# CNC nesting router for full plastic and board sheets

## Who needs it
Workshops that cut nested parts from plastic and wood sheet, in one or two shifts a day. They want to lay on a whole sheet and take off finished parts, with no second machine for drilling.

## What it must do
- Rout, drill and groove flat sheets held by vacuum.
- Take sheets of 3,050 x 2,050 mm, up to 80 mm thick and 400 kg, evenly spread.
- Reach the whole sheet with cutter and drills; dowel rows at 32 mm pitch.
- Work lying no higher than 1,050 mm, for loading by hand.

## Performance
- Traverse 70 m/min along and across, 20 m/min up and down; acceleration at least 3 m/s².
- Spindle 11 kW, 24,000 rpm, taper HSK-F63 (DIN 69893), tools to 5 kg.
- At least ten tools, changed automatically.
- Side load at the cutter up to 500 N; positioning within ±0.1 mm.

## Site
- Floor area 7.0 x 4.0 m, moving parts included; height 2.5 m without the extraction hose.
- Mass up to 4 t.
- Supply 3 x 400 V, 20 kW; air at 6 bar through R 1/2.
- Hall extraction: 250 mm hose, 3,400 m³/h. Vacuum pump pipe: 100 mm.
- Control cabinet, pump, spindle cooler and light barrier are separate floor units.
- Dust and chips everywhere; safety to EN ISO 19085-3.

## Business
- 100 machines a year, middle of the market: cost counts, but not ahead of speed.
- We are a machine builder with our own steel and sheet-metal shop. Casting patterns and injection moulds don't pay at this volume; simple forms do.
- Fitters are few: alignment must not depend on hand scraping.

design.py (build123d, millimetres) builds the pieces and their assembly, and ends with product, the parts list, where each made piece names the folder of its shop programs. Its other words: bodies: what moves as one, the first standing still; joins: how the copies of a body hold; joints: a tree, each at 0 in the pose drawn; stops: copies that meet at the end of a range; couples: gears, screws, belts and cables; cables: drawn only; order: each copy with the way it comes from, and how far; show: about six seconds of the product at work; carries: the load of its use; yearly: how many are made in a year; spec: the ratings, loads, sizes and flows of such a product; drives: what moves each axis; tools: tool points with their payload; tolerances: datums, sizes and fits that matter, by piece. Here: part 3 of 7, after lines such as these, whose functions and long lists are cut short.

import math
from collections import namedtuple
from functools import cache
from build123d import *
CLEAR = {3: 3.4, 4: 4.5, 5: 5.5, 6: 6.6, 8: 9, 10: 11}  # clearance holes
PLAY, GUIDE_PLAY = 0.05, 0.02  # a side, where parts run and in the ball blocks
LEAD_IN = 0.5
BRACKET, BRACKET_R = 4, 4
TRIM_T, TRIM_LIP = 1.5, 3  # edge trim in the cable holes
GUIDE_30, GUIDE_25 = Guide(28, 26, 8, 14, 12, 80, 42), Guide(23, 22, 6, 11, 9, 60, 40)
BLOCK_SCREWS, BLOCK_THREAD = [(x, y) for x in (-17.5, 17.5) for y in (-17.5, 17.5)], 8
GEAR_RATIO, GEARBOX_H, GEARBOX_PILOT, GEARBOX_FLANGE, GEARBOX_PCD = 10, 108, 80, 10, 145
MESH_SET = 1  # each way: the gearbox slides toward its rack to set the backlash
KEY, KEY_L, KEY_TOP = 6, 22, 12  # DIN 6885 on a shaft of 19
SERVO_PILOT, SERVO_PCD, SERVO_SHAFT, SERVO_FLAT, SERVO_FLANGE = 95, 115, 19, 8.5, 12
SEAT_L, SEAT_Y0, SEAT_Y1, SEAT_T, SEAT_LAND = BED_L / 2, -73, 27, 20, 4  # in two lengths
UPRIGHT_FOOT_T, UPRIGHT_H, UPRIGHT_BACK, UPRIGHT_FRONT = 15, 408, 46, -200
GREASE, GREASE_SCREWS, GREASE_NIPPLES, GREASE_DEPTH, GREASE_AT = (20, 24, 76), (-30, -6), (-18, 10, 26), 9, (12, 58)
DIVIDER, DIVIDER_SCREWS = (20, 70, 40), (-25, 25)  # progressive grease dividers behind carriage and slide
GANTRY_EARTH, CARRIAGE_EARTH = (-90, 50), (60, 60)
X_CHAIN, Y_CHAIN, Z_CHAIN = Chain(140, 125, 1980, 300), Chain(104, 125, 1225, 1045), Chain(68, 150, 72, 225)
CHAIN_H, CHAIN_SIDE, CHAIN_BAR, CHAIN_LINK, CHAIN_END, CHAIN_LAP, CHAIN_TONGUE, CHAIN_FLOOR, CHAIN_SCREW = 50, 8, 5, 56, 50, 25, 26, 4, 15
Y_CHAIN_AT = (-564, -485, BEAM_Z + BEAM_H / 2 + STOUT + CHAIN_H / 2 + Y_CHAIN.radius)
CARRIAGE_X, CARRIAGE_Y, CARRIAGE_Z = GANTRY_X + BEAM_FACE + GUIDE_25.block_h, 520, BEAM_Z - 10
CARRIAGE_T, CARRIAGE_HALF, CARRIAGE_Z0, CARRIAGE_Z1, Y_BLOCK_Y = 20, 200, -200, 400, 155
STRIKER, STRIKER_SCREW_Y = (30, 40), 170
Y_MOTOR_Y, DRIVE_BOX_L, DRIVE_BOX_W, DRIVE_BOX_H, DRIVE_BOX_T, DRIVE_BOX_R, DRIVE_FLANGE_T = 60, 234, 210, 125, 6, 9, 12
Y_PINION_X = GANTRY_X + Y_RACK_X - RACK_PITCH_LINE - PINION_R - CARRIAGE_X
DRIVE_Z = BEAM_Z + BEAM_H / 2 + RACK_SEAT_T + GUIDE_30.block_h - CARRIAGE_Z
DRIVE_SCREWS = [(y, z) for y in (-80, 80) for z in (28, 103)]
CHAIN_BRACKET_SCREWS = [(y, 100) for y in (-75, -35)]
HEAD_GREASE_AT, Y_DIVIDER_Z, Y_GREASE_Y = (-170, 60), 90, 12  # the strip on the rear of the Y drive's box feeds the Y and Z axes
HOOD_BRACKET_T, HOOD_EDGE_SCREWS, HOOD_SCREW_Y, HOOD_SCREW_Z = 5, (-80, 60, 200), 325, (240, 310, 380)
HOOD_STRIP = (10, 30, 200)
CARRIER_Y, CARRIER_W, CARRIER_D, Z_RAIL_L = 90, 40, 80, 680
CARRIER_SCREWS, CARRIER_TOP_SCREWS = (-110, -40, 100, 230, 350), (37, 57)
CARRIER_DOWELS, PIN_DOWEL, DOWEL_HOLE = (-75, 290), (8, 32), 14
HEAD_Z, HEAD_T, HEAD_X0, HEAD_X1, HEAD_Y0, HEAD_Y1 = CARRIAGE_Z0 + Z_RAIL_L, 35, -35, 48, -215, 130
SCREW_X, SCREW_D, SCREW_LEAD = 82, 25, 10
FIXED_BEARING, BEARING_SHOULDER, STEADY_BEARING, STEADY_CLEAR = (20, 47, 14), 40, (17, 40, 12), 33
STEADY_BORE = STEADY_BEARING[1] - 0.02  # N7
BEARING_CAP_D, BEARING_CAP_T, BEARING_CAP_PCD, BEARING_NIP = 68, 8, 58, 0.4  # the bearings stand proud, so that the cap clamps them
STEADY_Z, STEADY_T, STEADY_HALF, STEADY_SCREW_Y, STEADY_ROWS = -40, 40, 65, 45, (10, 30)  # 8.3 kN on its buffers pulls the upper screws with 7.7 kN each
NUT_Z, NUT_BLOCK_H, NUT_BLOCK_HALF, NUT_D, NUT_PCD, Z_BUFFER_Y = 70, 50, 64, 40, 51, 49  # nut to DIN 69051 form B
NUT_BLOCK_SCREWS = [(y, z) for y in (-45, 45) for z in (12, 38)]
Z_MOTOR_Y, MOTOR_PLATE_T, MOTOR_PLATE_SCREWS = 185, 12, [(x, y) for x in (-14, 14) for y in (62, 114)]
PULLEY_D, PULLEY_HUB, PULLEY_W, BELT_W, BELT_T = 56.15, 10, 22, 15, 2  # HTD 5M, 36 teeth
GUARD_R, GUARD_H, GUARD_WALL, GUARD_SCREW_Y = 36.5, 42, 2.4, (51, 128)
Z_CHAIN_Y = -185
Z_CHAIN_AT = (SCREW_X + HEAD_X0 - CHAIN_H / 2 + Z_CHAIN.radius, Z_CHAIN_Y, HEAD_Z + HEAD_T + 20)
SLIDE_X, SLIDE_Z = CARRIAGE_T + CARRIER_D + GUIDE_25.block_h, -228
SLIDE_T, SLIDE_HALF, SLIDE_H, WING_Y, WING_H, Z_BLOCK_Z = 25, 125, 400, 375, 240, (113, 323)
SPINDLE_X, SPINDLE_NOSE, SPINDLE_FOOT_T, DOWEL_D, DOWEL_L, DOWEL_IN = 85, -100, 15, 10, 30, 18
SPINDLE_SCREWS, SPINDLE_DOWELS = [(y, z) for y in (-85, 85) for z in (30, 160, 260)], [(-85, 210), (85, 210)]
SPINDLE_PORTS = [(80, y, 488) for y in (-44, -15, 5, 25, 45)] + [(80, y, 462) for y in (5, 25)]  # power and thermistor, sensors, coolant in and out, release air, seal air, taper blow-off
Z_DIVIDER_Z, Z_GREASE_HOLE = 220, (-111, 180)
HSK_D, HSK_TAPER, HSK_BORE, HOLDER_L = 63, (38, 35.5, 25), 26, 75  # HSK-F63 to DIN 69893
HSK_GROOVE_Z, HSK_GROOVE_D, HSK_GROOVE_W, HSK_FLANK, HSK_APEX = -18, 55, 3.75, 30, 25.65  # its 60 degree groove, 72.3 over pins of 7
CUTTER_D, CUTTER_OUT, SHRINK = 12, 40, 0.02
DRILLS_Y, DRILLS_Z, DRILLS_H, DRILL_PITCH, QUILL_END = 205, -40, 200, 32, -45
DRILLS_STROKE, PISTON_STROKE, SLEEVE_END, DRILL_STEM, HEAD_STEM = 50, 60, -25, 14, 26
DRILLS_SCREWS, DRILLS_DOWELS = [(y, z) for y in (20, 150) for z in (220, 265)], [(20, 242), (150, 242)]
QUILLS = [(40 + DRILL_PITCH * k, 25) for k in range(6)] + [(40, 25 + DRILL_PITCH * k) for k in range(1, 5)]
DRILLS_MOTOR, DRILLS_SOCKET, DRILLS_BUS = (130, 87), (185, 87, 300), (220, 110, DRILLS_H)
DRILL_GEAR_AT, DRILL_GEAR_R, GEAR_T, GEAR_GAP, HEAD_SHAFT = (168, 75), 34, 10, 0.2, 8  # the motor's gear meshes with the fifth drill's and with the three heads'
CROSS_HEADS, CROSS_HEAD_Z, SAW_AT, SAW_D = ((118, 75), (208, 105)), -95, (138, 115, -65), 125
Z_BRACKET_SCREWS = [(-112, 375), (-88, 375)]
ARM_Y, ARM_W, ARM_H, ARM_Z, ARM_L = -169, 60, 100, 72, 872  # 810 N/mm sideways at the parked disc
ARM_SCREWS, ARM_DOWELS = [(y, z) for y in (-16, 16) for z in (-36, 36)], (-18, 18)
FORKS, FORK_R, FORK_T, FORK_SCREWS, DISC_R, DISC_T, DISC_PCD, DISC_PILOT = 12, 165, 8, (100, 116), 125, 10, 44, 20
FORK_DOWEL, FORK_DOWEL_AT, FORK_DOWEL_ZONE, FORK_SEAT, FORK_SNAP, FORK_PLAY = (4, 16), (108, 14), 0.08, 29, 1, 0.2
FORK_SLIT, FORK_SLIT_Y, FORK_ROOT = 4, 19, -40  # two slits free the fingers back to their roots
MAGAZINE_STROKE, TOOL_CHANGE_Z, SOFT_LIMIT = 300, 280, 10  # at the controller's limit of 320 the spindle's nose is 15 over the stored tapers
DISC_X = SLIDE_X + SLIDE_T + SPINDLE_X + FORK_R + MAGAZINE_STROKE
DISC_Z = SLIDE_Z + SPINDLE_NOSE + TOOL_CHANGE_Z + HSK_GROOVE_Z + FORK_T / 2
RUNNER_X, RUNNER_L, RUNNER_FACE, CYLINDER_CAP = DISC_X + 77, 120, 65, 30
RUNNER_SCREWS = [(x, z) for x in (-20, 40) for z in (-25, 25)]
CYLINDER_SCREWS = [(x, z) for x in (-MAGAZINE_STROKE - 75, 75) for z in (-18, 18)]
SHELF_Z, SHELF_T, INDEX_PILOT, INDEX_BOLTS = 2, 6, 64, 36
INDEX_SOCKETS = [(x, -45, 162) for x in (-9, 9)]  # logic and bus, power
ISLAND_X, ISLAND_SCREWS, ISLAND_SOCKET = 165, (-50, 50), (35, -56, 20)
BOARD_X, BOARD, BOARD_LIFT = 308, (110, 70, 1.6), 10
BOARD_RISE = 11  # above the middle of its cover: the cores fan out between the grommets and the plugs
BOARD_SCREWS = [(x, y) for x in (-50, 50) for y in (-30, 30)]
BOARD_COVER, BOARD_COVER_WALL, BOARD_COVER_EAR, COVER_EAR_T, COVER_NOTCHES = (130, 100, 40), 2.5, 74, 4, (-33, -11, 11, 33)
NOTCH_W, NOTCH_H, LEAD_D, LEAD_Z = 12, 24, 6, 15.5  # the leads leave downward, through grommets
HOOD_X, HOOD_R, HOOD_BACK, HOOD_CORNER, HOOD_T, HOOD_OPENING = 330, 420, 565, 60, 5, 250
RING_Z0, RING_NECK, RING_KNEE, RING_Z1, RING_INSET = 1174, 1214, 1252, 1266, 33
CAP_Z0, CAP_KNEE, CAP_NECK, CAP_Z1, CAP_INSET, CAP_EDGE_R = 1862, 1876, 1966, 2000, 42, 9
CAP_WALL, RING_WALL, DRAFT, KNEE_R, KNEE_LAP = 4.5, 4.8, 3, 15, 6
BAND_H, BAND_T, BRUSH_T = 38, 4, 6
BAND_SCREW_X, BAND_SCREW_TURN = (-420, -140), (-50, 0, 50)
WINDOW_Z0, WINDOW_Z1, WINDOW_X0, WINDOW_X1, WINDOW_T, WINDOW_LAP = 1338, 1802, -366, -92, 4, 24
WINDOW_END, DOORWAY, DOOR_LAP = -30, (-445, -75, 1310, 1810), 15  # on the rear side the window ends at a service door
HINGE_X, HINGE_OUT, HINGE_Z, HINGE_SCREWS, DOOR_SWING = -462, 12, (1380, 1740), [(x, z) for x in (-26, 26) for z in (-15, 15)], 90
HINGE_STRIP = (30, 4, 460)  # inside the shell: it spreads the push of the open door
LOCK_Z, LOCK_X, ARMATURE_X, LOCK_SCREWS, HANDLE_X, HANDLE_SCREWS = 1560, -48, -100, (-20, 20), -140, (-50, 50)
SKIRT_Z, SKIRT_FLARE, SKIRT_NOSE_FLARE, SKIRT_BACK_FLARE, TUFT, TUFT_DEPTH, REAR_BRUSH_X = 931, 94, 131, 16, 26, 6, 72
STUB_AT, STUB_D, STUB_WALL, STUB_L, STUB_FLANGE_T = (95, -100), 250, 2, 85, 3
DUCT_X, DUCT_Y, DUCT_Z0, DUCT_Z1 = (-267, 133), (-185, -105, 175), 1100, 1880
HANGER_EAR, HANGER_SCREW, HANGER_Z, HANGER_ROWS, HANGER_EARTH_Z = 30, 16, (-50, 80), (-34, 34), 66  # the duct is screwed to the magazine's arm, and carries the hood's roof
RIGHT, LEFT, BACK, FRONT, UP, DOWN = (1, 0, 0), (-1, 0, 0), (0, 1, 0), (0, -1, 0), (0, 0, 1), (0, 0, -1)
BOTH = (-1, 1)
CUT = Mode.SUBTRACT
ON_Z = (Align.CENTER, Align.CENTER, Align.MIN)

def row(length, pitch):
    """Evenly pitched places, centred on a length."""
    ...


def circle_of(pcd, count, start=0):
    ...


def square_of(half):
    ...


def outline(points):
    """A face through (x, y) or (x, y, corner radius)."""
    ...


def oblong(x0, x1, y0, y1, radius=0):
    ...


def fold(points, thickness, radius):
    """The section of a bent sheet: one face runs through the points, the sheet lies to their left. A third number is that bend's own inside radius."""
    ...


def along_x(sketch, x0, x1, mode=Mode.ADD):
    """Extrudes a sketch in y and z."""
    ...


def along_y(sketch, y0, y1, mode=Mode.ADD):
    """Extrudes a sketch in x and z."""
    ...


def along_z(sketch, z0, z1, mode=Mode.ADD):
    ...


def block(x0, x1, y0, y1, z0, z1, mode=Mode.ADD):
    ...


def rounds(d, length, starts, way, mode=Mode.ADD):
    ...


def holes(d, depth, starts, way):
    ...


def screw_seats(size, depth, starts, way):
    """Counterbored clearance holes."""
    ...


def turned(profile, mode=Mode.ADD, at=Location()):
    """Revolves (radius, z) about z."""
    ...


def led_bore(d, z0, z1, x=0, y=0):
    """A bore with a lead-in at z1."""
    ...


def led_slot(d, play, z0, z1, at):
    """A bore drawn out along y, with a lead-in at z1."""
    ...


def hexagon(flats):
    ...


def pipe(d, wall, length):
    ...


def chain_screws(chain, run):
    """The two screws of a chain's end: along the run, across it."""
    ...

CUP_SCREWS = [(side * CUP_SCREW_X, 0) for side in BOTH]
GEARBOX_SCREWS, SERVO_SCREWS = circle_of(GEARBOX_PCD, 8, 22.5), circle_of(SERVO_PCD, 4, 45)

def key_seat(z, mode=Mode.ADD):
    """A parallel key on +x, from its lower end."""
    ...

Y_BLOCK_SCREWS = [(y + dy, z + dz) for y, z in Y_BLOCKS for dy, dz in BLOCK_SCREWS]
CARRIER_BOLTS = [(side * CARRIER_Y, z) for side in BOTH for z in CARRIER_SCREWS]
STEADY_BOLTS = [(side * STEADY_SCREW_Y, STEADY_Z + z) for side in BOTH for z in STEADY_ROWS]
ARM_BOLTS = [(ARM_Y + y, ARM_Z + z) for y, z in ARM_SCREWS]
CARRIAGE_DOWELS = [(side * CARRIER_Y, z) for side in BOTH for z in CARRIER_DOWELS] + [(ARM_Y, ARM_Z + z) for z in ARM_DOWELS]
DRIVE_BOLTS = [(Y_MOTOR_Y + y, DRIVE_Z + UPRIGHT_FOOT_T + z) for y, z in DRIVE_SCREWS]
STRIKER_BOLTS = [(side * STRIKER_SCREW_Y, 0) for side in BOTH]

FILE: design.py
@cache
def make_carriage_plate():
    with BuildPart() as plate:
        along_x(oblong(-CARRIAGE_HALF, CARRIAGE_HALF, CARRIAGE_Z0, CARRIAGE_Z1, 5), 0, CARRIAGE_T)
        screw_seats(6, CARRIAGE_T, [(CARRIAGE_T, y, z) for y, z in Y_BLOCK_SCREWS], LEFT)
        holes(CLEAR[8], CARRIAGE_T, [(0, y, z) for y, z in DRIVE_BOLTS + STRIKER_BOLTS], RIGHT)
        screw_seats(8, CARRIAGE_T, [(0, y, z) for y, z in CARRIER_BOLTS + STEADY_BOLTS + ARM_BOLTS], RIGHT)
        holes(PIN_DOWEL[0], CARRIAGE_T, [(0, y, z) for y, z in CARRIAGE_DOWELS], RIGHT)
        holes(5, 12, [(0, y, Y_DIVIDER_Z) for y in DIVIDER_SCREWS], RIGHT)
        for side in BOTH:
            holes(6, 14, [(CARRIAGE_T / 2, side * CARRIAGE_HALF, z) for z in HOOD_EDGE_SCREWS], (0, -side, 0))
    return plate.part


@cache
def make_striker_bar():
    t, h = STRIKER
    with BuildPart() as bar:
        block(-t, 0, -CARRIAGE_HALF, CARRIAGE_HALF, -h / 2, h / 2)
        holes(8, 18, [(0, y, z) for y, z in STRIKER_BOLTS], LEFT)
        holes(6, h, [(-DIVIDER[0] / 2, side * Y_GREASE_Y, h / 2) for side in BOTH], DOWN)  # for the lower blocks' grease lines
        for side in BOTH:
            holes(8, 11, [(-t / 2, side * CARRIAGE_HALF, 0)], (0, -side, 0))
    return bar.part


@cache
def make_rail_carrier():
    """From the lower end of its back; the rail lies against its land."""
    with BuildPart() as bar:
        block(0, CARRIER_D, -CARRIER_W / 2, CARRIER_W / 2, 0, Z_RAIL_L)
        block(CARRIER_D, CARRIER_D + SEAT_LAND, -CARRIER_W / 2, -GUIDE_25.w / 2, 0, Z_RAIL_L)
        holes(PIN_DOWEL[0], DOWEL_HOLE, [(0, 0, z - CARRIAGE_Z0) for z in CARRIER_DOWELS], RIGHT)
        holes(6, 14, [(CARRIER_D, 0, Z_RAIL_L / 2 + z) for z in row(Z_RAIL_L, GUIDE_25.pitch)], LEFT)
        holes(8, 22, [(0, 0, z - CARRIAGE_Z0) for z in CARRIER_SCREWS], RIGHT)
        holes(8, 17, [(x, 0, Z_RAIL_L) for x in CARRIER_TOP_SCREWS], DOWN)
        holes(6, 12, [(REAR_BRUSH_X - CARRIAGE_T, 0, 0)], UP)
    return bar.part


HEAD_BOLTS = [(CARRIAGE_T + x - SCREW_X, side * CARRIER_Y) for x in CARRIER_TOP_SCREWS for side in BOTH]
CAP_SCREWS = circle_of(BEARING_CAP_PCD, 4, 45)
Z_CHAIN_FIXED_SCREWS = [(Z_CHAIN_Y + across, Z_CHAIN_AT[2] - along) for along, across in chain_screws(Z_CHAIN, Z_CHAIN.fixed)]
BEARING_TOP = HEAD_T + BEARING_NIP
BEARING_Z = BEARING_TOP - 2 * FIXED_BEARING[2]


@cache
def make_head_plate():
    """Holds the screw's fixed bearings; from its underside, on the screw's axis."""
    with BuildPart() as plate:
        along_z(oblong(HEAD_X0, HEAD_X1, HEAD_Y0, HEAD_Y1, 3), 0, HEAD_T)
        led_bore(FIXED_BEARING[1], BEARING_Z, HEAD_T)
        holes(BEARING_SHOULDER, BEARING_Z, [(0, 0, 0)], UP)
        screw_seats(8, HEAD_T, [(x, y, HEAD_T) for x, y in HEAD_BOLTS], DOWN)
        holes(4, 11, [(x, y, HEAD_T) for x, y in CAP_SCREWS], DOWN)
        holes(8, 15, [(x, y, HEAD_T) for x, y in MOTOR_PLATE_SCREWS], DOWN)
        holes(8, 11, [(0, side * Z_BUFFER_Y, 0) for side in BOTH], UP)
        holes(6, 14, [(HEAD_X0, y, z - HEAD_Z) for y, z in Z_CHAIN_FIXED_SCREWS], RIGHT)
    return plate.part


@cache
def make_bearing_cap():
    r = BEARING_CAP_D / 2
    with BuildPart() as cap:
        turned([(BEARING_SHOULDER / 2, 0), (r, 0), (r, BEARING_CAP_T - LEAD_IN), (r - LEAD_IN, BEARING_CAP_T), (BEARING_SHOULDER / 2, BEARING_CAP_T)])
        holes(CLEAR[4], BEARING_CAP_T, [(x, y, 0) for x, y in CAP_SCREWS], UP)
    return cap.part


@cache
def make_steady_plate():
    back = CARRIAGE_T - SCREW_X
    with BuildPart() as plate:
        block(back, 32, -STEADY_HALF, STEADY_HALF, 0, STEADY_T)
        led_bore(STEADY_BORE, STEADY_T - STEADY_BEARING[2], STEADY_T)
        holes(STEADY_CLEAR, STEADY_T, [(0, 0, 0)], UP)
        holes(8, 11, [(0, side * Z_BUFFER_Y, STEADY_T) for side in BOTH], DOWN)
        holes(8, 22, [(back, y, z - STEADY_Z) for y, z in STEADY_BOLTS], RIGHT)
    return plate.part


def bearing_ring(sizes, outer):
    bore, outside, width = sizes
    parting = bore + 0.32 * (outside - bore)
    return pipe(outside, (outside - parting) / 2 - PLAY, width) if outer else pipe(parting, (parting - bore) / 2, width)


@cache
def make_fixed_inner():
    return bearing_ring(FIXED_BEARING, False)


@cache
def make_fixed_outer():
    return bearing_ring(FIXED_BEARING, True)


@cache
def make_steady_inner():
    return bearing_ring(STEADY_BEARING, False)


@cache
def make_steady_outer():
    return bearing_ring(STEADY_BEARING, True)


LOCK_NUT_T = 6
PULLEY_Z = HEAD_T + 2 * LOCK_NUT_T + 2


@cache
def make_ball_screw():
    """From the head plate's underside; its lower shoulder stays clear of the steady bearing."""
    foot, r = STEADY_Z + STEADY_T - HEAD_Z, SCREW_D / 2
    lower, upper = STEADY_BEARING[0] / 2, FIXED_BEARING[0] / 2
    with BuildPart() as screw:
        turned([(0, foot - 14), (lower - LEAD_IN, foot - 14), (lower, foot - 13.5), (lower, foot + 1), (11, foot + 1), (11, foot + 3), (r, foot + 4), (r, BEARING_Z), (upper, BEARING_Z), (upper, PULLEY_Z), (0, PULLEY_Z)])
        rounds(SERVO_SHAFT, 28, [(0, 0, PULLEY_Z)], UP)
        key_seat(PULLEY_Z + 1, CUT)
    return screw.part


@cache
def make_lock_nut():
    with BuildPart() as nut:
        turned([(10, 0), (13.5, 0), (16, 1.5), (16, LOCK_NUT_T), (10, LOCK_NUT_T)])
        with PolarLocations(16, 4):
            Box(4, 4, LOCK_NUT_T, align=ON_Z, mode=CUT)
    return nut.part


NUT_SCREWS = [point for k, point in enumerate(circle_of(NUT_PCD, 8)) if k % 4]
NUT_PORT = (24, 0, -5)


@cache
def make_ball_nut():
    with BuildPart() as nut:
        rounds(62, 10, [(0, 0, 0)], DOWN)
        block(-24, 24, -31, 31, -10, 0, Mode.INTERSECT)
        rounds(NUT_D - 0.04, NUT_BLOCK_H - 2, [(0, 0, 0)], UP)
        rounds(7, 8, [NUT_PORT], RIGHT)  # fitting for a grease line of 4
        holes(SCREW_D + 2 * PLAY, 60, [(0, 0, -10)], UP)
        holes(CLEAR[6], 10, [(x, y, 0) for x, y in NUT_SCREWS], DOWN)
    return nut.part


@cache
def make_nut_housing():
    face = SLIDE_X - SCREW_X
    with BuildPart() as housing:
        block(-32, face, -NUT_BLOCK_HALF, NUT_BLOCK_HALF, 0, NUT_BLOCK_H)
        led_bore(NUT_D, NUT_BLOCK_H, 0)
        holes(6, 13, [(x, y, 0) for x, y in NUT_SCREWS], UP)
        holes(8, 17, [(face, y, z) for y, z in NUT_BLOCK_SCREWS], LEFT)
    return housing.part


@cache
def make_motor_plate():
    """Its slots tension the belt."""
    with BuildPart() as plate:
        along_z(outline([(-32, 42, 5), (32, 42, 5), (52, 125), (52, Z_MOTOR_Y + 54, 8), (-52, Z_MOTOR_Y + 54, 8), (-52, 125)]), 0, MOTOR_PLATE_T)
        led_bore(SERVO_PILOT, MOTOR_PLATE_T, 0, 0, Z_MOTOR_Y)
        holes(8, MOTOR_PLATE_T, [(x, Z_MOTOR_Y + y, 0) for x, y in SERVO_SCREWS], UP)
        holes(4, MOTOR_PLATE_T, [(0, y, 0) for y in GUARD_SCREW_Y], UP)
        for x, y in MOTOR_PLATE_SCREWS:
            along_z(oblong(x - 4.5, x + 4.5, y - 8, y + 8, 4.5), 0, MOTOR_PLATE_T, CUT)
    return plate.part


@cache
def make_pulley():
    r, top = PULLEY_D / 2, PULLEY_HUB + PULLEY_W
    with BuildPart() as pulley:
        turned([(0, 0), (19, 0), (19, PULLEY_HUB), (31, PULLEY_HUB), (31, PULLEY_HUB + 2), (r, PULLEY_HUB + 2), (r, top - 2), (31, top - 2), (31, top), (0, top)])
        holes(SERVO_SHAFT, top, [(0, 0, 0)], UP)
        block(0, KEY_TOP + 0.3, -KEY / 2, KEY / 2, 0, top, CUT)
        holes(6, 19, [(19, 0, PULLEY_HUB / 2)], LEFT)
    return pulley.part


@cache
def make_belt():
    with BuildPart() as belt:
        for r, mode in ((PULLEY_D / 2 + BELT_T, Mode.ADD), (PULLEY_D / 2, CUT)):
            along_z(oblong(-r, r, -r, Z_MOTOR_Y + r, r), -BELT_W / 2, BELT_W / 2, mode)
    return belt.part


@cache
def make_belt_guard():
    """From the motor plate's top, on the screw's axis."""
    posts = [(0, y, 0) for y in GUARD_SCREW_Y]
    with BuildPart() as guard:
        for r, top, mode in ((GUARD_R, GUARD_H, Mode.ADD), (GUARD_R - GUARD_WALL, GUARD_H - GUARD_WALL, CUT)):
            along_z(oblong(-r, r, -r, Z_MOTOR_Y + r, r), 0, top, mode)
        rounds(11, GUARD_H, posts, UP)
        holes(CLEAR[4], GUARD_H, posts, UP)
    return guard.part


@cache
def make_drive_base():
    """The Y drive's floor, from the middle of its edge at the carriage."""
    with BuildPart() as plate:
        along_z(outline([(0, -DRIVE_BOX_W / 2), (0, DRIVE_BOX_W / 2), *[(-DRIVE_BOX_L, -side * DRIVE_BOX_W / 2, DRIVE_BOX_R + DRIVE_BOX_T) for side in BOTH]]), 0, UPRIGHT_FOOT_T)
        led_slot(GEARBOX_PILOT, MESH_SET, 0, UPRIGHT_FOOT_T, Pos(Y_PINION_X) * Rot(0, 0, 90))
        holes(5, UPRIGHT_FOOT_T, [(Y_PINION_X + y, x, 0) for x, y in CUP_SCREWS], UP)
        holes(6, UPRIGHT_FOOT_T, [(Y_PINION_X + x, y, 0) for x, y in GEARBOX_SCREWS], UP)
    return plate.part


@cache
def make_drive_flange():
    with BuildPart() as plate:
        block(-DRIVE_FLANGE_T, 0, -DRIVE_BOX_W / 2, DRIVE_BOX_W / 2, 0, DRIVE_BOX_H)
        holes(8, DRIVE_FLANGE_T, [(0, y, z) for y, z in DRIVE_SCREWS], LEFT)
    return plate.part


@cache
def make_drive_box():
    half = DRIVE_BOX_W / 2
    with BuildPart() as box:
        along_z(fold([(-DRIVE_FLANGE_T, half), (-DRIVE_BOX_L, half), (-DRIVE_BOX_L, -half), (-DRIVE_FLANGE_T, -half)], DRIVE_BOX_T, DRIVE_BOX_R), 0, DRIVE_BOX_H)
        holes(6, DRIVE_BOX_T, [(-DRIVE_BOX_L, y, z) for y, z in [*CHAIN_BRACKET_SCREWS, CARRIAGE_EARTH]], RIGHT)
        holes(5, DRIVE_BOX_T, [(HEAD_GREASE_AT[0], half, HEAD_GREASE_AT[1] - z) for z in GREASE_SCREWS], FRONT)
    return box.part


Y_BRACKET_TOP = Y_CHAIN_AT[2] + Y_CHAIN.radius - CHAIN_H / 2 - CARRIAGE_Z - DRIVE_Z - UPRIGHT_FOOT_T
Y_BRACKET_HOLES = [(Y_CHAIN_AT[0] - across - CARRIAGE_X + DRIVE_BOX_L, Y_CHAIN_AT[1] + along - CARRIAGE_Y - Y_MOTOR_Y) for along, across in chain_screws(Y_CHAIN, Y_CHAIN.moving)]


@cache
def make_y_chain_bracket():
    """From the foot of the drive box's back."""
    with BuildPart() as bracket:
        along_y(fold([(0, 85), (0, Y_BRACKET_TOP), (-114, Y_BRACKET_TOP)], BRACKET, BRACKET_R), -90, -20)
        holes(CLEAR[6], BRACKET, [(0, y, z) for y, z in CHAIN_BRACKET_SCREWS], LEFT)
        holes(CLEAR[6], BRACKET, [(x, y, Y_BRACKET_TOP) for x, y in Y_BRACKET_HOLES], DOWN)
    return bracket.part


HOOD_FACE = HOOD_X - HOOD_BACK - CARRIAGE_X


def hood_bracket(rear):
    """From the carriage plate's edge; the tall leaf clears the Z motor."""
    out, t = HOOD_SCREW_Y - CARRIAGE_HALF, HOOD_BRACKET_T
    with BuildPart() as bracket:
        along_z(fold([(0, 0), (HOOD_FACE, 0), (HOOD_FACE, out + 20)], t, 6), -105, 222)
        along_x(outline([(45, 222), (out + 20, 222), (out + 20, HOOD_SCREW_Z[-1] + 20, 10), (out - 20, HOOD_SCREW_Z[-1] + 20, 10)]), HOOD_FACE - t, HOOD_FACE)
        holes(CLEAR[6], t, [(CARRIAGE_T / 2, 0, z) for z in HOOD_EDGE_SCREWS], BACK)
        holes(CLEAR[6], t, [(HOOD_FACE, out, z) for z in HOOD_SCREW_Z], LEFT)
        if not rear:
            mirror(about=Plane.XZ, mode=Mode.REPLACE)
    return bracket.part


@cache
def make_rear_hood_bracket():
    return hood_bracket(True)


@cache
def make_front_hood_bracket():
    return hood_bracket(False)


# ---------------------------------------------------------------- slide and tools

Z_BLOCKS = [(side * CARRIER_Y, z) for z in Z_BLOCK_Z for side in BOTH]
Z_BLOCK_SCREWS = [(y + dy, z + dz) for y, z in Z_BLOCKS for dy, dz in BLOCK_SCREWS]
NUT_BOLTS = [(y, NUT_Z - SLIDE_Z + z) for y, z in NUT_BLOCK_SCREWS]
DRILLS_BOLTS = [(DRILLS_Y + y, DRILLS_Z + z) for y, z in DRILLS_SCREWS]
UNIT_DOWELS = SPINDLE_DOWELS + [(DRILLS_Y + y, DRILLS_Z + z) for y, z in DRILLS_DOWELS]


@cache
def make_slide_plate():
    with BuildPart() as plate:
        along_x(outline([(-SLIDE_HALF, 0, 8), (WING_Y, 0, 8), (WING_Y, WING_H, 8), (SLIDE_HALF, WING_H, 20), (SLIDE_HALF, SLIDE_H, 8), (-SLIDE_HALF, SLIDE_H, 8)]), 0, SLIDE_T)
        screw_seats(6, SLIDE_T, [(SLIDE_T, y, z) for y, z in Z_BLOCK_SCREWS], LEFT)
        screw_seats(8, SLIDE_T, [(SLIDE_T, y, z) for y, z in NUT_BOLTS], LEFT)
        holes(8, SLIDE_T, [(SLIDE_T, y, z) for y, z in SPINDLE_SCREWS + DRILLS_BOLTS], LEFT)
        holes(DOWEL_D, SLIDE_T, [(SLIDE_T, y, z) for y, z in UNIT_DOWELS], LEFT)
        holes(5, SLIDE_T, [(SLIDE_T, y, Z_DIVIDER_Z) for y in DIVIDER_SCREWS], LEFT)
        holes(CLEAR[6], SLIDE_T, [(SLIDE_T, *Z_GREASE_HOLE)], LEFT)
        holes(6, SLIDE_T, [(SLIDE_T, y, z) for y, z in Z_BRACKET_SCREWS], LEFT)
    return plate.part


Z_BRACKET_X = Z_CHAIN_AT[0] + Z_CHAIN.radius - CHAIN_H / 2 - SLIDE_X - SLIDE_T
Z_BRACKET_HOLES = [(Z_CHAIN_Y + across, Z_CHAIN_AT[2] - along - SLIDE_Z) for along, across in chain_screws(Z_CHAIN, Z_CHAIN.moving)]


@cache
def make_z_chain_bracket():
    """From the slide's face."""
    shelf, top, far = SLIDE_H + 40, Z_BRACKET_HOLES[0][1] + 16, Z_CHAIN_Y - Z_CHAIN.width / 2
    with BuildPart() as bracket:
        along_y(fold([(Z_BRACKET_X - BRACKET, top), (Z_BRACKET_X - BRACKET, shelf + BRACKET), (0, shelf + BRACKET), (0, 360)], BRACKET, BRACKET_R), far, -76)
        along_z(outline([(0, far), (Z_BRACKET_X - 30, far), (25, -SLIDE_HALF), (0, -SLIDE_HALF)]), 350, shelf + BRACKET, CUT)
        along_z(outline([(Z_BRACKET_X, -76), (60, -76), (Z_BRACKET_X - 25, far + Z_CHAIN.width), (Z_BRACKET_X, far + Z_CHAIN.width)]), shelf, top, CUT)
        holes(CLEAR[6], BRACKET, [(0, y, z) for y, z in Z_BRACKET_SCREWS], RIGHT)
        holes(CLEAR[6], BRACKET, [(Z_BRACKET_X, y, z) for y, z in Z_BRACKET_HOLES], LEFT)
    return bracket.part


def spindle_profile(play=0.0):
    return [(0, 0), (32 + play, 0), (32 + play, 30 + play), (25 + play, 30 + play), (25 + play, 140 - play), (38 + play, 140 - play), (38 + play, 320 + play), (20 + play, 320 + play), (20 + play, 400 + play), (0, 400 + play)]


@cache
def make_spindle():
    """From the face of its nose."""
    back = -SPINDLE_X
    with BuildPart() as body:
        turned([(0, 10), (48, 10), (55, 17), (55, 70), (70, 70), (70, 100), (0, 100)])
        along_z(oblong(back + 5, 80, -72, 72, 14), 100, 420)
        block(back, back + SPINDLE_FOOT_T, -97, 97, 100, 420)
        turned([(0, 420), (52, 420), (52, 510, 6), (0, 510)])  # release cylinder
        block(54, 80, -60, 60, 420, 505)  # terminal box
        rounds(23, 12, SPINDLE_PORTS[:1], RIGHT)
        rounds(12, 10, SPINDLE_PORTS[1:], RIGHT)
        turned(spindle_profile(PLAY), CUT)
        holes(CLEAR[8], SPINDLE_FOOT_T, [(back, y, z - SPINDLE_NOSE) for y, z in SPINDLE_SCREWS], RIGHT)
        holes(DOWEL_D + 0.02, SPINDLE_FOOT_T, [(back, y, z - SPINDLE_NOSE) for y, z in SPINDLE_DOWELS], RIGHT)
    return body.part


HSK_CONE = [(0, HSK_TAPER[2]), (HSK_TAPER[1] / 2, HSK_TAPER[2]), (HSK_TAPER[0] / 2, 0)]


@cache
def make_spindle_shaft():
    with BuildPart() as shaft:
        turned(spindle_profile())
        turned([*[(max(r - SHRINK / 2, 0), z) for r, z in HSK_CONE], (0, 0)], CUT)  # the drawbar pulls the taper in tight
    return shaft.part


FLANK = math.tan(math.radians(HSK_FLANK))

@cache
def make_tool_holder():
    r, root = HSK_D / 2, HSK_GROOVE_W / 2
    flank = [(r, (r - HSK_APEX) * FLANK), (HSK_APEX + root / FLANK, root), (HSK_GROOVE_D / 2, root)]
    groove = [(x, HSK_GROOVE_Z + z) for x, z in flank] + [(x, HSK_GROOVE_Z - z) for x, z in flank[::-1]]
    with BuildPart() as holder:
        turned([*HSK_CONE, (r, 0), *groove, (r, -26), (16, -26, 2), (16, -32), (12, -HOLDER_L), (0, -HOLDER_L)])
        turned([(0, 2), (HSK_BORE / 2 + 2, 2), (HSK_BORE / 2 + 2, 16), (HSK_BORE / 2, 18), (HSK_BORE / 2, HSK_TAPER[2]), (0, HSK_TAPER[2])], CUT)  # the drawbar's claws grip its shoulder
        holes(CUTTER_D - SHRINK, 35, [(0, 0, -HOLDER_L)], UP)
    return holder.part


@cache
def make_cutter():
    r = CUTTER_D / 2
    with BuildPart() as cutter:
        rounds(CUTTER_D, CUTTER_OUT + 35, [(0, 0, 35)], DOWN)
        for turn in (0, 180):
            along_z(Rot(0, 0, turn) * outline([(2, 0), (r + 1, 0), (r + 1, r), (0, r)]), -CUTTER_OUT, -6, CUT)
    return cutter.part


YOKE_Z, YOKE_T = DRILLS_STROKE + 20, 20
GEAR_Z, HEAD_SEATS = YOKE_Z + YOKE_T + GEAR_GAP, [*CROSS_HEADS, SAW_AT[:2]]
GEAR_POCKET_D = DRILL_PITCH + 2  # the last drill's gear passes through the ledge that stops the yoke
STEMS = {DRILL_STEM: QUILLS, HEAD_STEM: HEAD_SEATS}
CROSS_SOCKETS = [((18 * way[0], 0, 0), way) for way in (LEFT, RIGHT)]


@cache
def make_drill_block():
    """From the lower inner corner of its back."""
    with BuildPart() as case:
        along_z(oblong(0, 240, 0, 175, 4), 0, DRILLS_H)
        block(0, SPINDLE_FOOT_T, 0, 170, DRILLS_H, 280)
        turned([(0, 0), (52, 0), (52, 150), (46, 180, 8), (0, 180)], at=Pos(*DRILLS_MOTOR, DRILLS_H))
        rounds(12, 10, [DRILLS_BUS], UP)
        with Locations(Vector(DRILLS_SOCKET) - Vector(10, 0, 0)):
            Box(20, 32, 32)
        rounds(23, 12, [DRILLS_SOCKET], RIGHT)
        rounds(22, 12, [(x, y, DRILLS_H) for x, y in QUILLS], UP)  # piston caps
        block(22 - PLAY, 230 + PLAY, 8 - PLAY, 168 + PLAY, YOKE_Z - DRILLS_STROKE, YOKE_Z + YOKE_T, CUT)
        block(22 - PLAY, 230 + PLAY, 8 - PLAY, 150, YOKE_Z + YOKE_T, GEAR_Z + GEAR_T + 1, CUT)
        holes(GEAR_POCKET_D, DRILLS_STROKE + GEAR_T + 2, [(*QUILLS[-1], GEAR_Z + GEAR_T + 1)], DOWN)
        for stem, places in STEMS.items():
            holes(stem + 8 + 2 * PLAY, YOKE_Z - DRILLS_STROKE, [(x, y, 0) for x, y in places], UP)
        holes(DOWEL_D + 0.02, SPINDLE_FOOT_T, [(0, y, z) for y, z in DRILLS_DOWELS], RIGHT)
        holes(CLEAR[8], SPINDLE_FOOT_T, [(0, y, z) for y, z in DRILLS_SCREWS], RIGHT)
    return case.part


def arbor_profile(play=0.0):
    return [(0, -10 - play), (12 + play, -10 - play), (12 + play, 4 + play), (8 + play, 4 + play), (8 + play, 16), (0, 16)]


SAW_PLACE = Plane(SAW_AT, z_dir=BACK).location


@cache
def make_drill_quills():
    """The part that advances: it carries the gears, and an air cylinder for each head."""
    tops = [(x, y, YOKE_Z) for x, y in HEAD_SEATS]
    with BuildPart() as quills:
        block(22, 230, 8, 168, YOKE_Z, YOKE_Z + YOKE_T)
        rounds(HEAD_STEM + 8, YOKE_Z - SLEEVE_END, tops, DOWN)
        holes(HEAD_STEM + 2 * PLAY, YOKE_Z - SLEEVE_END, tops, DOWN)
        holes(HEAD_STEM + 4 + 2 * PLAY, PISTON_STROKE + 10, tops, DOWN)
        for d, places in ((DRILL_STEM + 8, QUILLS), (HEAD_SHAFT, [*HEAD_SEATS, DRILL_GEAR_AT])):
            holes(d + 2 * PLAY, YOKE_T, [(x, y, YOKE_Z) for x, y in places], UP)
    return quills.part


def gear_on_shaft(shaft, z0, radius=DRILL_PITCH / 2):
    # the drill block's gears are drawn at their pitch circles, without teeth
    turned([(0, z0), (shaft / 2, z0), (shaft / 2, GEAR_Z), (radius - GEAR_GAP, GEAR_Z), (radius - GEAR_GAP, GEAR_Z + GEAR_T), (0, GEAR_Z + GEAR_T)])


@cache
def make_drill_gear():
    with BuildPart() as gear:
        gear_on_shaft(HEAD_SHAFT, YOKE_Z, DRILL_GEAR_R)
    return gear.part


@cache
def make_drill_sleeve():
    """It is the cylinder of its spindle, and turns it by a spline."""
    with BuildPart() as sleeve:
        gear_on_shaft(DRILL_STEM + 8, SLEEVE_END)
        holes(DRILL_STEM + 2 * PLAY, YOKE_Z - SLEEVE_END, [(0, 0, YOKE_Z)], DOWN)
        holes(DRILL_STEM + 4 + 2 * PLAY, PISTON_STROKE + 10, [(0, 0, YOKE_Z)], DOWN)
    return sleeve.part


CROSS_SHAFT_END, SAW_SHAFT_END = CROSS_HEAD_Z + 8.5, SAW_AT[2] + 12.5  # each telescopes, and ends in a pair of bevel gears


@cache
def make_cross_shaft():
    with BuildPart() as shaft:
        gear_on_shaft(HEAD_SHAFT, CROSS_SHAFT_END)
    return shaft.part


@cache
def make_saw_shaft():
    with BuildPart() as shaft:
        gear_on_shaft(HEAD_SHAFT, SAW_SHAFT_END)
    return shaft.part


def piston_and_stem(stem, z0):
    turned([(0, z0), (stem / 2, z0), (stem / 2, YOKE_Z - 10), (stem / 2 + 2, YOKE_Z - 10), (stem / 2 + 2, YOKE_Z), (0, YOKE_Z)])


@cache
def make_drill_spindle():
    with BuildPart() as spindle:
        piston_and_stem(DRILL_STEM, QUILL_END)
        rounds(18, SLEEVE_END - QUILL_END - 1, [(0, 0, QUILL_END)], UP)
        holes(10, 14, [(0, 0, QUILL_END)], UP)
    return spindle.part


def cross_spindle(play=0.0, mode=Mode.ADD, z=0):
    rounds(16 + 2 * play, 36, [(-18, 0, z)], RIGHT, mode)
    rounds(22 + 2 * play, 6 + 2 * play, [(4.5 - play, 0, z)], RIGHT, mode)


@cache
def make_cross_head():
    with BuildPart() as head:
        piston_and_stem(HEAD_STEM, CROSS_HEAD_Z)
        with Locations((0, 0, CROSS_HEAD_Z)):
            Box(36, 36, 30)
        cross_spindle(PLAY, CUT, CROSS_HEAD_Z)
        holes(HEAD_SHAFT + 2 * PLAY, YOKE_Z - CROSS_HEAD_Z, [(0, 0, YOKE_Z)], DOWN)
    return head.part


@cache
def make_cross_spindle():
    with BuildPart() as spindle:
        cross_spindle()
        for start, way in CROSS_SOCKETS:
            holes(10, 14, [start], -Vector(way))
    return spindle.part


@cache
def make_saw_head():
    with BuildPart() as head:
        piston_and_stem(HEAD_STEM, QUILL_END)
        block(-20, 20, -15, 15, SAW_AT[2] - 20, QUILL_END)
        turned(arbor_profile(PLAY), CUT, Pos(-SAW_AT[0], -SAW_AT[1]) * SAW_PLACE)
        holes(HEAD_SHAFT + 2 * PLAY, YOKE_Z - SAW_AT[2], [(0, 0, YOKE_Z)], DOWN)
    return head.part


@cache
def make_saw_arbor():
    with BuildPart() as arbor:
        turned(arbor_profile())
        turned([(0, 16), (20, 16), (20, 22), (10, 22), (10, 32), (0, 32)])
    return arbor.part


@cache
def make_saw_blade():
    tips, roots = circle_of(SAW_D, 24), circle_of(SAW_D - 14, 24, 2)
    with BuildPart() as blade:
        along_z(outline([point for tooth in zip(tips, roots) for point in tooth]), 0, 4)
        holes(20, 4, [(0, 0, 0)], UP)
    return blade.part


def boring_bit(length):
    with BuildPart() as bit:
        turned([(0, 12), (5, 12), (5, 0), (7, 0), (7, -8), (4, -11), (4, 3 - length), (0.8, 3 - length), (0, -length)])
    return bit.part


@cache
def make_long_bit():
    return boring_bit(70)


@cache
def make_short_bit():
    return boring_bit(44)


# ---------------------------------------------------------------- magazine, valves and board


HANGER_T = ARM_Y - ARM_W / 2 - STUB_AT[1] - DUCT_Y[1]
HANGER_SCREWS = [(x + side * HANGER_SCREW, z) for x, side in zip(DUCT_X, BOTH) for z in HANGER_ROWS]  # from the stub's axis and the arm's height


@cache
def make_magazine_arm():
    """From the middle of its root, which is milled square."""
    outside = -ARM_W / 2
    with BuildPart() as arm:
        block(0, ARM_L, outside, -outside, -ARM_H / 2, ARM_H / 2)
        holes(8, 22, [(0, y, z) for y, z in ARM_SCREWS], RIGHT)
        holes(PIN_DOWEL[0], DOWEL_HOLE, [(0, 0, z) for z in ARM_DOWELS], RIGHT)
        holes(8, 17, [(HOOD_X + STUB_AT[0] - CARRIAGE_X - CARRIAGE_T + x, outside, z) for x, z in HANGER_SCREWS], BACK)
        screw_seats(6, ARM_W, [(RUNNER_X - CARRIAGE_T + x, outside, z) for x, z in CYLINDER_SCREWS], BACK)
        holes(5, 13, [(ISLAND_X - CARRIAGE_T + x, outside, 0) for x in ISLAND_SCREWS], BACK)
        holes(3, 8, [(BOARD_X - CARRIAGE_T + x, outside, BOARD_RISE + z) for x, z in BOARD_SCREWS], BACK)
        holes(4, 11, [(BOARD_X - CARRIAGE_T + side * BOARD_COVER_EAR, outside, 0) for side in BOTH], BACK)
    return arm.part


def runner_guide(play=0.0):
    half = [(0, 30 + play), (28 + play, 30 + play), (28 + play, 16 + play), (38 - play, 16 + play), (42 - play, 22 + play), (50 + play, 22 + play)]
    return outline(half + [(y, -z) for y, z in half[::-1]])


@cache
def make_magazine_cylinder():
    """From the arm's face, under the parked runner."""
    far, near = -MAGAZINE_STROKE - RUNNER_L / 2, RUNNER_L / 2
    with BuildPart() as body:
        along_x(runner_guide(), far, near)
        block(far - CYLINDER_CAP, far, 0, RUNNER_FACE - 4, -30, 30)
        block(near, near + CYLINDER_CAP, 0, RUNNER_FACE - 4, -30, 30)
        holes(6, 14, [(x, 0, z) for x, z in CYLINDER_SCREWS], BACK)
    return body.part


@cache
def make_magazine_runner():
    with BuildPart() as runner:
        block(-RUNNER_L / 2, RUNNER_L / 2, 30, RUNNER_FACE, -38, 38)
        along_x(runner_guide(PLAY), -RUNNER_L / 2, RUNNER_L / 2, CUT)
        holes(6, 12, [(x, RUNNER_FACE, z) for x, z in RUNNER_SCREWS], FRONT)
    return runner.part


SHELF_BACK = ARM_Y + ARM_W / 2 + RUNNER_FACE


@cache
def make_magazine_shelf():
    """From its underside, on the disc's axis."""
    reach, top = RUNNER_X - DISC_X, ARM_Z - SHELF_Z + 38
    with BuildPart() as shelf:
        along_x(fold([(SHELF_BACK, top), (SHELF_BACK, 0), (52, 0)], SHELF_T, 8), -52, reach + 55)
        along_y(outline([(-52, 30), (reach - 35, top), (-52, top)]), SHELF_BACK, SHELF_BACK + SHELF_T, CUT)
        along_z(outline([(52, 52), (reach + 55, -30), (reach + 55, 52)]), 0, SHELF_T, CUT)
        holes(INDEX_PILOT + 0.5, SHELF_T, [(0, 0, 0)], UP)
        holes(6, SHELF_T, [(x, y, 0) for x, y in square_of(INDEX_BOLTS)], UP)
        holes(CLEAR[6], SHELF_T, [(reach + x, SHELF_BACK, ARM_Z - SHELF_Z + z) for x, z in RUNNER_SCREWS], BACK)
    return shelf.part


INDEX_DROP = SHELF_Z + SHELF_T - DISC_Z - DISC_T
DISC_SCREWS = circle_of(DISC_PCD, 4)
FORK_DOWELS = [(FORK_DOWEL_AT[0], side * FORK_DOWEL_AT[1]) for side in BOTH]


def index_profile(play=0.0):
    return [(0, -20), (15 + play, -20), (15 + play, 15 - play), (24 + play, 15 - play), (24 + play, 50 + play), (0, 50 + play)]


@cache
def make_index_motor():
    with BuildPart() as case:
        along_z(oblong(-45, 45, -45, 45, 6), 0, 10)
        rounds(INDEX_PILOT, 85, [(0, 0, -5)], UP)
        along_z(oblong(-30, 30, -30, 30, 8), 80, 190)
        block(-20, 20, INDEX_SOCKETS[0][1], -30, 150, 175)
        rounds(12, 10, INDEX_SOCKETS, FRONT)
        turned(index_profile(PLAY), CUT)
        holes(CLEAR[6], 10, [(x, y, 0) for x, y in square_of(INDEX_BOLTS)], UP)
    return case.part


@cache
def make_index_flange():
    with BuildPart() as shaft:
        turned(index_profile())
        rounds(60, INDEX_DROP - 20, [(0, 0, -20)], DOWN)
        rounds(DISC_PILOT - 0.04, 6, [(0, 0, -INDEX_DROP)], DOWN)
        holes(6, 13, [(x, y, -INDEX_DROP) for x, y in DISC_SCREWS], UP)
    return shaft.part


@cache
def make_magazine_disc():
    with BuildPart() as disc:
        Cylinder(DISC_R, DISC_T, align=ON_Z)
        led_bore(DISC_PILOT, 0, DISC_T)
        holes(CLEAR[6], DISC_T, [(x, y, 0) for x, y in DISC_SCREWS], UP)
        holes(36, DISC_T, [(x, y, 0) for x, y in circle_of(128, 6, 15)], UP)
        holes(5, DISC_T, [(x, y, 0) for r in FORK_SCREWS for x, y in circle_of(2 * r, FORKS)], UP)
        with PolarLocations(0, FORKS):
            holes(FORK_DOWEL[0], DISC_T, [(x, y, 0) for x, y in FORK_DOWELS], UP)
    return disc.part


FORK_THROAT = FORK_SEAT - FORK_SNAP
FORK_LIP, FORK_TIP, FORK_HALF = (math.sqrt(FORK_SEAT ** 2 - FORK_THROAT ** 2), FORK_THROAT), (24, 32.5), 38
RIB_HALF = (FORK_SEAT - HSK_APEX) * FLANK
# The rib's two flanks, outward from its crest and z; the holder hangs on the upper one
RIB_FLANKS = [[(0, -depth), (depth / FLANK, 0)] for depth in [FORK_T / 2 - RIB_HALF]] + [[(0, depth - FORK_T), (depth / FLANK, -FORK_T)] for depth in [FORK_T / 2 - RIB_HALF + FORK_PLAY]]


@cache
def make_tool_fork():
    """From the tool's axis. A 60 degree rib runs in the HSK-F63 groove; the throat is narrower than the seat, and the fingers spring: about 60 N pushes the holder in or out."""
    half = [(FORK_SCREWS[0] - FORK_R - 11, 18, 4), (-20, FORK_HALF, 15), (FORK_TIP[0], FORK_HALF, 2), FORK_TIP, FORK_LIP]
    with BuildPart() as fork:
        along_z(outline(half + [(p[0], -p[1], *p[2:]) for p in half[::-1]]), -FORK_T, 0)
        holes(2 * FORK_SEAT, FORK_T, [(0, 0, 0)], DOWN)
        for crest, foot in RIB_FLANKS:
            turned([(0, crest[1]), (FORK_SEAT, crest[1]), (FORK_SEAT + foot[0], foot[1]), (0, foot[1])], CUT)
            for side in BOTH:
                lip, tip = (Vector(x, side * y) for x, y in (FORK_LIP, FORK_TIP))
                way = (tip - lip).normalized()
                across = Plane(lip - way * 6, x_dir=Vector(UP).cross(way) * side, z_dir=way * side)
                extrude(across * outline([crest, foot, (-6, foot[1]), (-6, crest[1])]), (tip - lip).length + 10, dir=way, mode=CUT)
        for side in BOTH:
            along_z(Pos(0, side * FORK_SLIT_Y) * oblong(FORK_ROOT, 0, -FORK_SLIT / 2, FORK_SLIT / 2, FORK_SLIT / 2), -FORK_T, 0, CUT)
        holes(CLEAR[5], FORK_T, [(r - FORK_R, 0, 0) for r in FORK_SCREWS], DOWN)
        holes(FORK_DOWEL[0], FORK_T, [(x - FORK_R, y, 0) for x, y in FORK_DOWELS], DOWN)
    return fork.part


@cache
def make_valve_island():
    with BuildPart() as island:
        block(-58, 58, -22, 0, -40, 40)
        with Locations(*[(x, -39, 0) for x in row(84, 14)]):
            Box(13, 34, 74)
        rounds(12, 10, [ISLAND_SOCKET], FRONT)
        holes(CLEAR[5], 22, [(x, 0, 0) for x in ISLAND_SCREWS], FRONT)
    return island.part


@cache
def make_head_board():
    w, h, t = BOARD
    with BuildPart() as board:
        Box(w, h, t, align=ON_Z)
        holes(3.2, t, [(x, y, 0) for x, y in BOARD_SCREWS], UP)
    return board.part


@cache
def make_board_spacer():
    with BuildPart() as spacer:
        along_z(hexagon(5.5), 0, BOARD_LIFT)
        rounds(3, 6, [(0, 0, 0)], DOWN)
        holes(3, 7, [(0, 0, BOARD_LIFT)], DOWN)
    return spacer.part


def lead_notch(lip=0):
    half = NOTCH_W / 2 + lip
    return outline([(-half, 0), (half, 0), (half, NOTCH_H + lip, half), (-half, NOTCH_H + lip, half)])


@cache
def make_lead_grommet():
    """From the foot of its notch, in the middle of the cover's wall."""
    half = BOARD_COVER_WALL / 2
    with BuildPart() as grommet:
        along_y(lead_notch(), -half, half)
        for y in (-half - TRIM_T, half):
            along_y(lead_notch(2), y, y + TRIM_T)
        holes(LEAD_D, 2 * (half + TRIM_T), [(0, -half - TRIM_T, LEAD_Z)], BACK)
    return grommet.part


@cache
def make_board_cover():
    (w, h, d), wall = BOARD_COVER, BOARD_COVER_WALL
    with BuildPart() as cover:
        along_z(oblong(-w / 2, w / 2, -h / 2, h / 2, 6), 0, d)
        for side in BOTH:
            along_y(outline([(side * (w / 2 - 1), 0), (side * (BOARD_COVER_EAR + 7), 0), (side * (BOARD_COVER_EAR + 7), COVER_EAR_T), (side * (w / 2 - 1), d - 10)]), -10, 10)
            block(*sorted((side * w / 2, side * w)), -7, 7, COVER_EAR_T, d, CUT)
        along_z(oblong(wall - w / 2, w / 2 - wall, wall - h / 2, h / 2 - wall, 6 - wall), 0, d - wall, CUT)
        for x in COVER_NOTCHES:
            along_y(Pos(x) * lead_notch(), h / 2 - wall, h / 2, CUT)
        holes(CLEAR[4], d, [(side * BOARD_COVER_EAR, 0, 0) for side in BOTH], UP)
    return cover.part


# ---------------------------------------------------------------- hood; its pieces count from the centre of the nose

SLOPE = math.tan(math.radians(DRAFT))


def hood_line(inset, end=HOOD_OPENING):
    """The hood's plan so far inside the shell's face, from one side of the opening round the nose to the other."""
    r, back, corner = HOOD_R - inset, inset - HOOD_BACK, HOOD_CORNER - inset
    return [(back, -end), (back, -r, corner), (r, -r, r), (r, r, r), (back, r, corner), (back, end)]


def hood_plan(inset):
    return outline(hood_line(inset)[1:-1])


def hood_strip(inset, thickness, end=HOOD_OPENING):
    return fold([p if len(p) == 2 else (*p[:2], p[2] - thickness) for p in hood_line(inset, end)], thickness, 0)


def round_the_hood(section):
    """Sweeps a section, drawn outward from the shell's face and up, all round the hood."""
    sweep(Plane((0, -HOOD_R, 0), x_dir=FRONT, z_dir=LEFT) * section, hood_plan(0).outer_wire())


# The faces that lie on the forming tools, outward from the shell's face, and z
CAP_NECK_TOP = CAP_INSET + (CAP_Z1 - CAP_NECK) * SLOPE
CAP_INSIDE = [((CAP_KNEE - KNEE_LAP - CAP_Z0) * SLOPE, CAP_Z0), (-KNEE_LAP * SLOPE, CAP_KNEE, KNEE_R), (-CAP_INSET, CAP_NECK, KNEE_R / 2), (-CAP_NECK_TOP, CAP_Z1, CAP_EDGE_R), (-CAP_NECK_TOP - 10, CAP_Z1)]
RING_NECK_END = RING_INSET + (RING_NECK - RING_Z0) * SLOPE
RING_INSIDE = [(-RING_NECK_END, RING_Z0), (-RING_INSET, RING_NECK, KNEE_R / 2), (-KNEE_LAP * SLOPE, RING_KNEE, KNEE_R), ((RING_Z1 - RING_KNEE - KNEE_LAP) * SLOPE, RING_Z1)]
TOP_BAND_INSET, TOP_BAND_Z = CAP_INSET - CAP_WALL - BAND_T - 0.05, CAP_Z1 + CAP_WALL - BAND_H + 1.5
BRUSH_INSET = RING_INSET - RING_WALL - BRUSH_T - 0.4
LOWER_BAND_INSET = BRUSH_INSET - BAND_T
TOP_SCREW_Z, LOWER_SCREW_Z = CAP_NECK + 14, RING_NECK - 16


def band_screws(inset, z):
    """Where each band screw starts, and its way outward."""
    ways = [(0, side, 0) for side in BOTH for _ in BAND_SCREW_X] + [(math.cos(math.radians(a)), math.sin(math.radians(a)), 0) for a in BAND_SCREW_TURN]
    roots = [Vector(x, 0, z) for _ in BOTH for x in BAND_SCREW_X] + [Vector(0, 0, z)] * len(BAND_SCREW_TURN)
    return [(root + Vector(way) * (HOOD_R - inset), way) for root, way in zip(roots, ways)]


def band_holes(d, z):
    with Locations(*[Plane(start, z_dir=way).location for start, way in band_screws(50, z)]):
        Cylinder(d / 2, 50, align=ON_Z, mode=CUT)


def window_outline(shrink_top, shrink_end, radius):
    lean = (WINDOW_X1 - WINDOW_X0) / (WINDOW_Z1 - WINDOW_Z0)
    z0, z1, x0 = WINDOW_Z0 + shrink_top, WINDOW_Z1 - shrink_top, WINDOW_X0 + shrink_end
    return outline([(x0 + lean * shrink_top, z0, radius), (2 * HOOD_R, z0), (2 * HOOD_R, z1), (x0 + lean * (z1 - WINDOW_Z0), z1, radius)])


HOOD_SCREWS = [(side * HOOD_SCREW_Y, CARRIAGE_Z + z) for side in BOTH for z in HOOD_SCREW_Z]
SHELL_HINGE_SCREWS, DOOR_HINGE_SCREWS = ([(HINGE_X + x, at + z) for at in HINGE_Z for x, z in HINGE_SCREWS if x * side > 0] for side in BOTH)
SHELL_LOCK_SCREWS, DOOR_LOCK_SCREWS = ([(x, LOCK_Z + z) for z in LOCK_SCREWS] for x in (LOCK_X, ARMATURE_X))
DOOR_HANDLE_SCREWS = [(HANDLE_X, LOCK_Z + z) for z in HANDLE_SCREWS]
SHELL_FITTINGS, DOOR_FITTINGS = SHELL_HINGE_SCREWS + SHELL_LOCK_SCREWS, DOOR_HINGE_SCREWS + DOOR_LOCK_SCREWS + DOOR_HANDLE_SCREWS


@cache
def make_hood_shell():
    with BuildPart() as shell:
        along_z(hood_strip(0, HOOD_T), RING_KNEE + KNEE_LAP, CAP_KNEE - KNEE_LAP)
        along_y(window_outline(WINDOW_LAP, 14, 6), -HOOD_R, 0, CUT)
        along_y(oblong(WINDOW_END + 14, 2 * HOOD_R, WINDOW_Z0 + WINDOW_LAP, WINDOW_Z1 - WINDOW_LAP, 6), 0, HOOD_R, CUT)
        along_y(oblong(*DOORWAY, 20), 0, HOOD_R, CUT)
        holes(CLEAR[5], HOOD_T, [(x, HOOD_R, z) for x, z in SHELL_FITTINGS], FRONT)
        holes(CLEAR[6], HOOD_T, [(-HOOD_BACK, y, z) for y, z in HOOD_SCREWS], RIGHT)
    return shell.part


@cache
def make_hinge_strip():
    """From the middle of its back."""
    w, t, length = HINGE_STRIP
    with BuildPart() as strip:
        block(-w / 2, w / 2, -t, 0, -length / 2, length / 2)
        holes(CLEAR[5], t, [(0, 0, z - LOCK_Z) for _, z in SHELL_HINGE_SCREWS], FRONT)
    return strip.part


@cache
def make_hood_strip():
    """Glued inside the shell; it takes the screws that come from behind."""
    t, w, h = HOOD_STRIP
    with BuildPart() as strip:
        block(0, t, -w / 2, w / 2, -h / 2, h / 2)
        holes(6, t, [(0, 0, z - HOOD_SCREW_Z[1]) for z in HOOD_SCREW_Z], RIGHT)
    return strip.part


@cache
def make_window():
    r = HOOD_R + WINDOW_T
    with BuildPart() as pane:
        along_z(fold([(WINDOW_X0, -r), (r, -r), (r, r), (WINDOW_END, r)], WINDOW_T, HOOD_R), WINDOW_Z0, WINDOW_Z1)
        along_y(window_outline(0, 0, 14), -r, r, Mode.INTERSECT)
    return pane.part
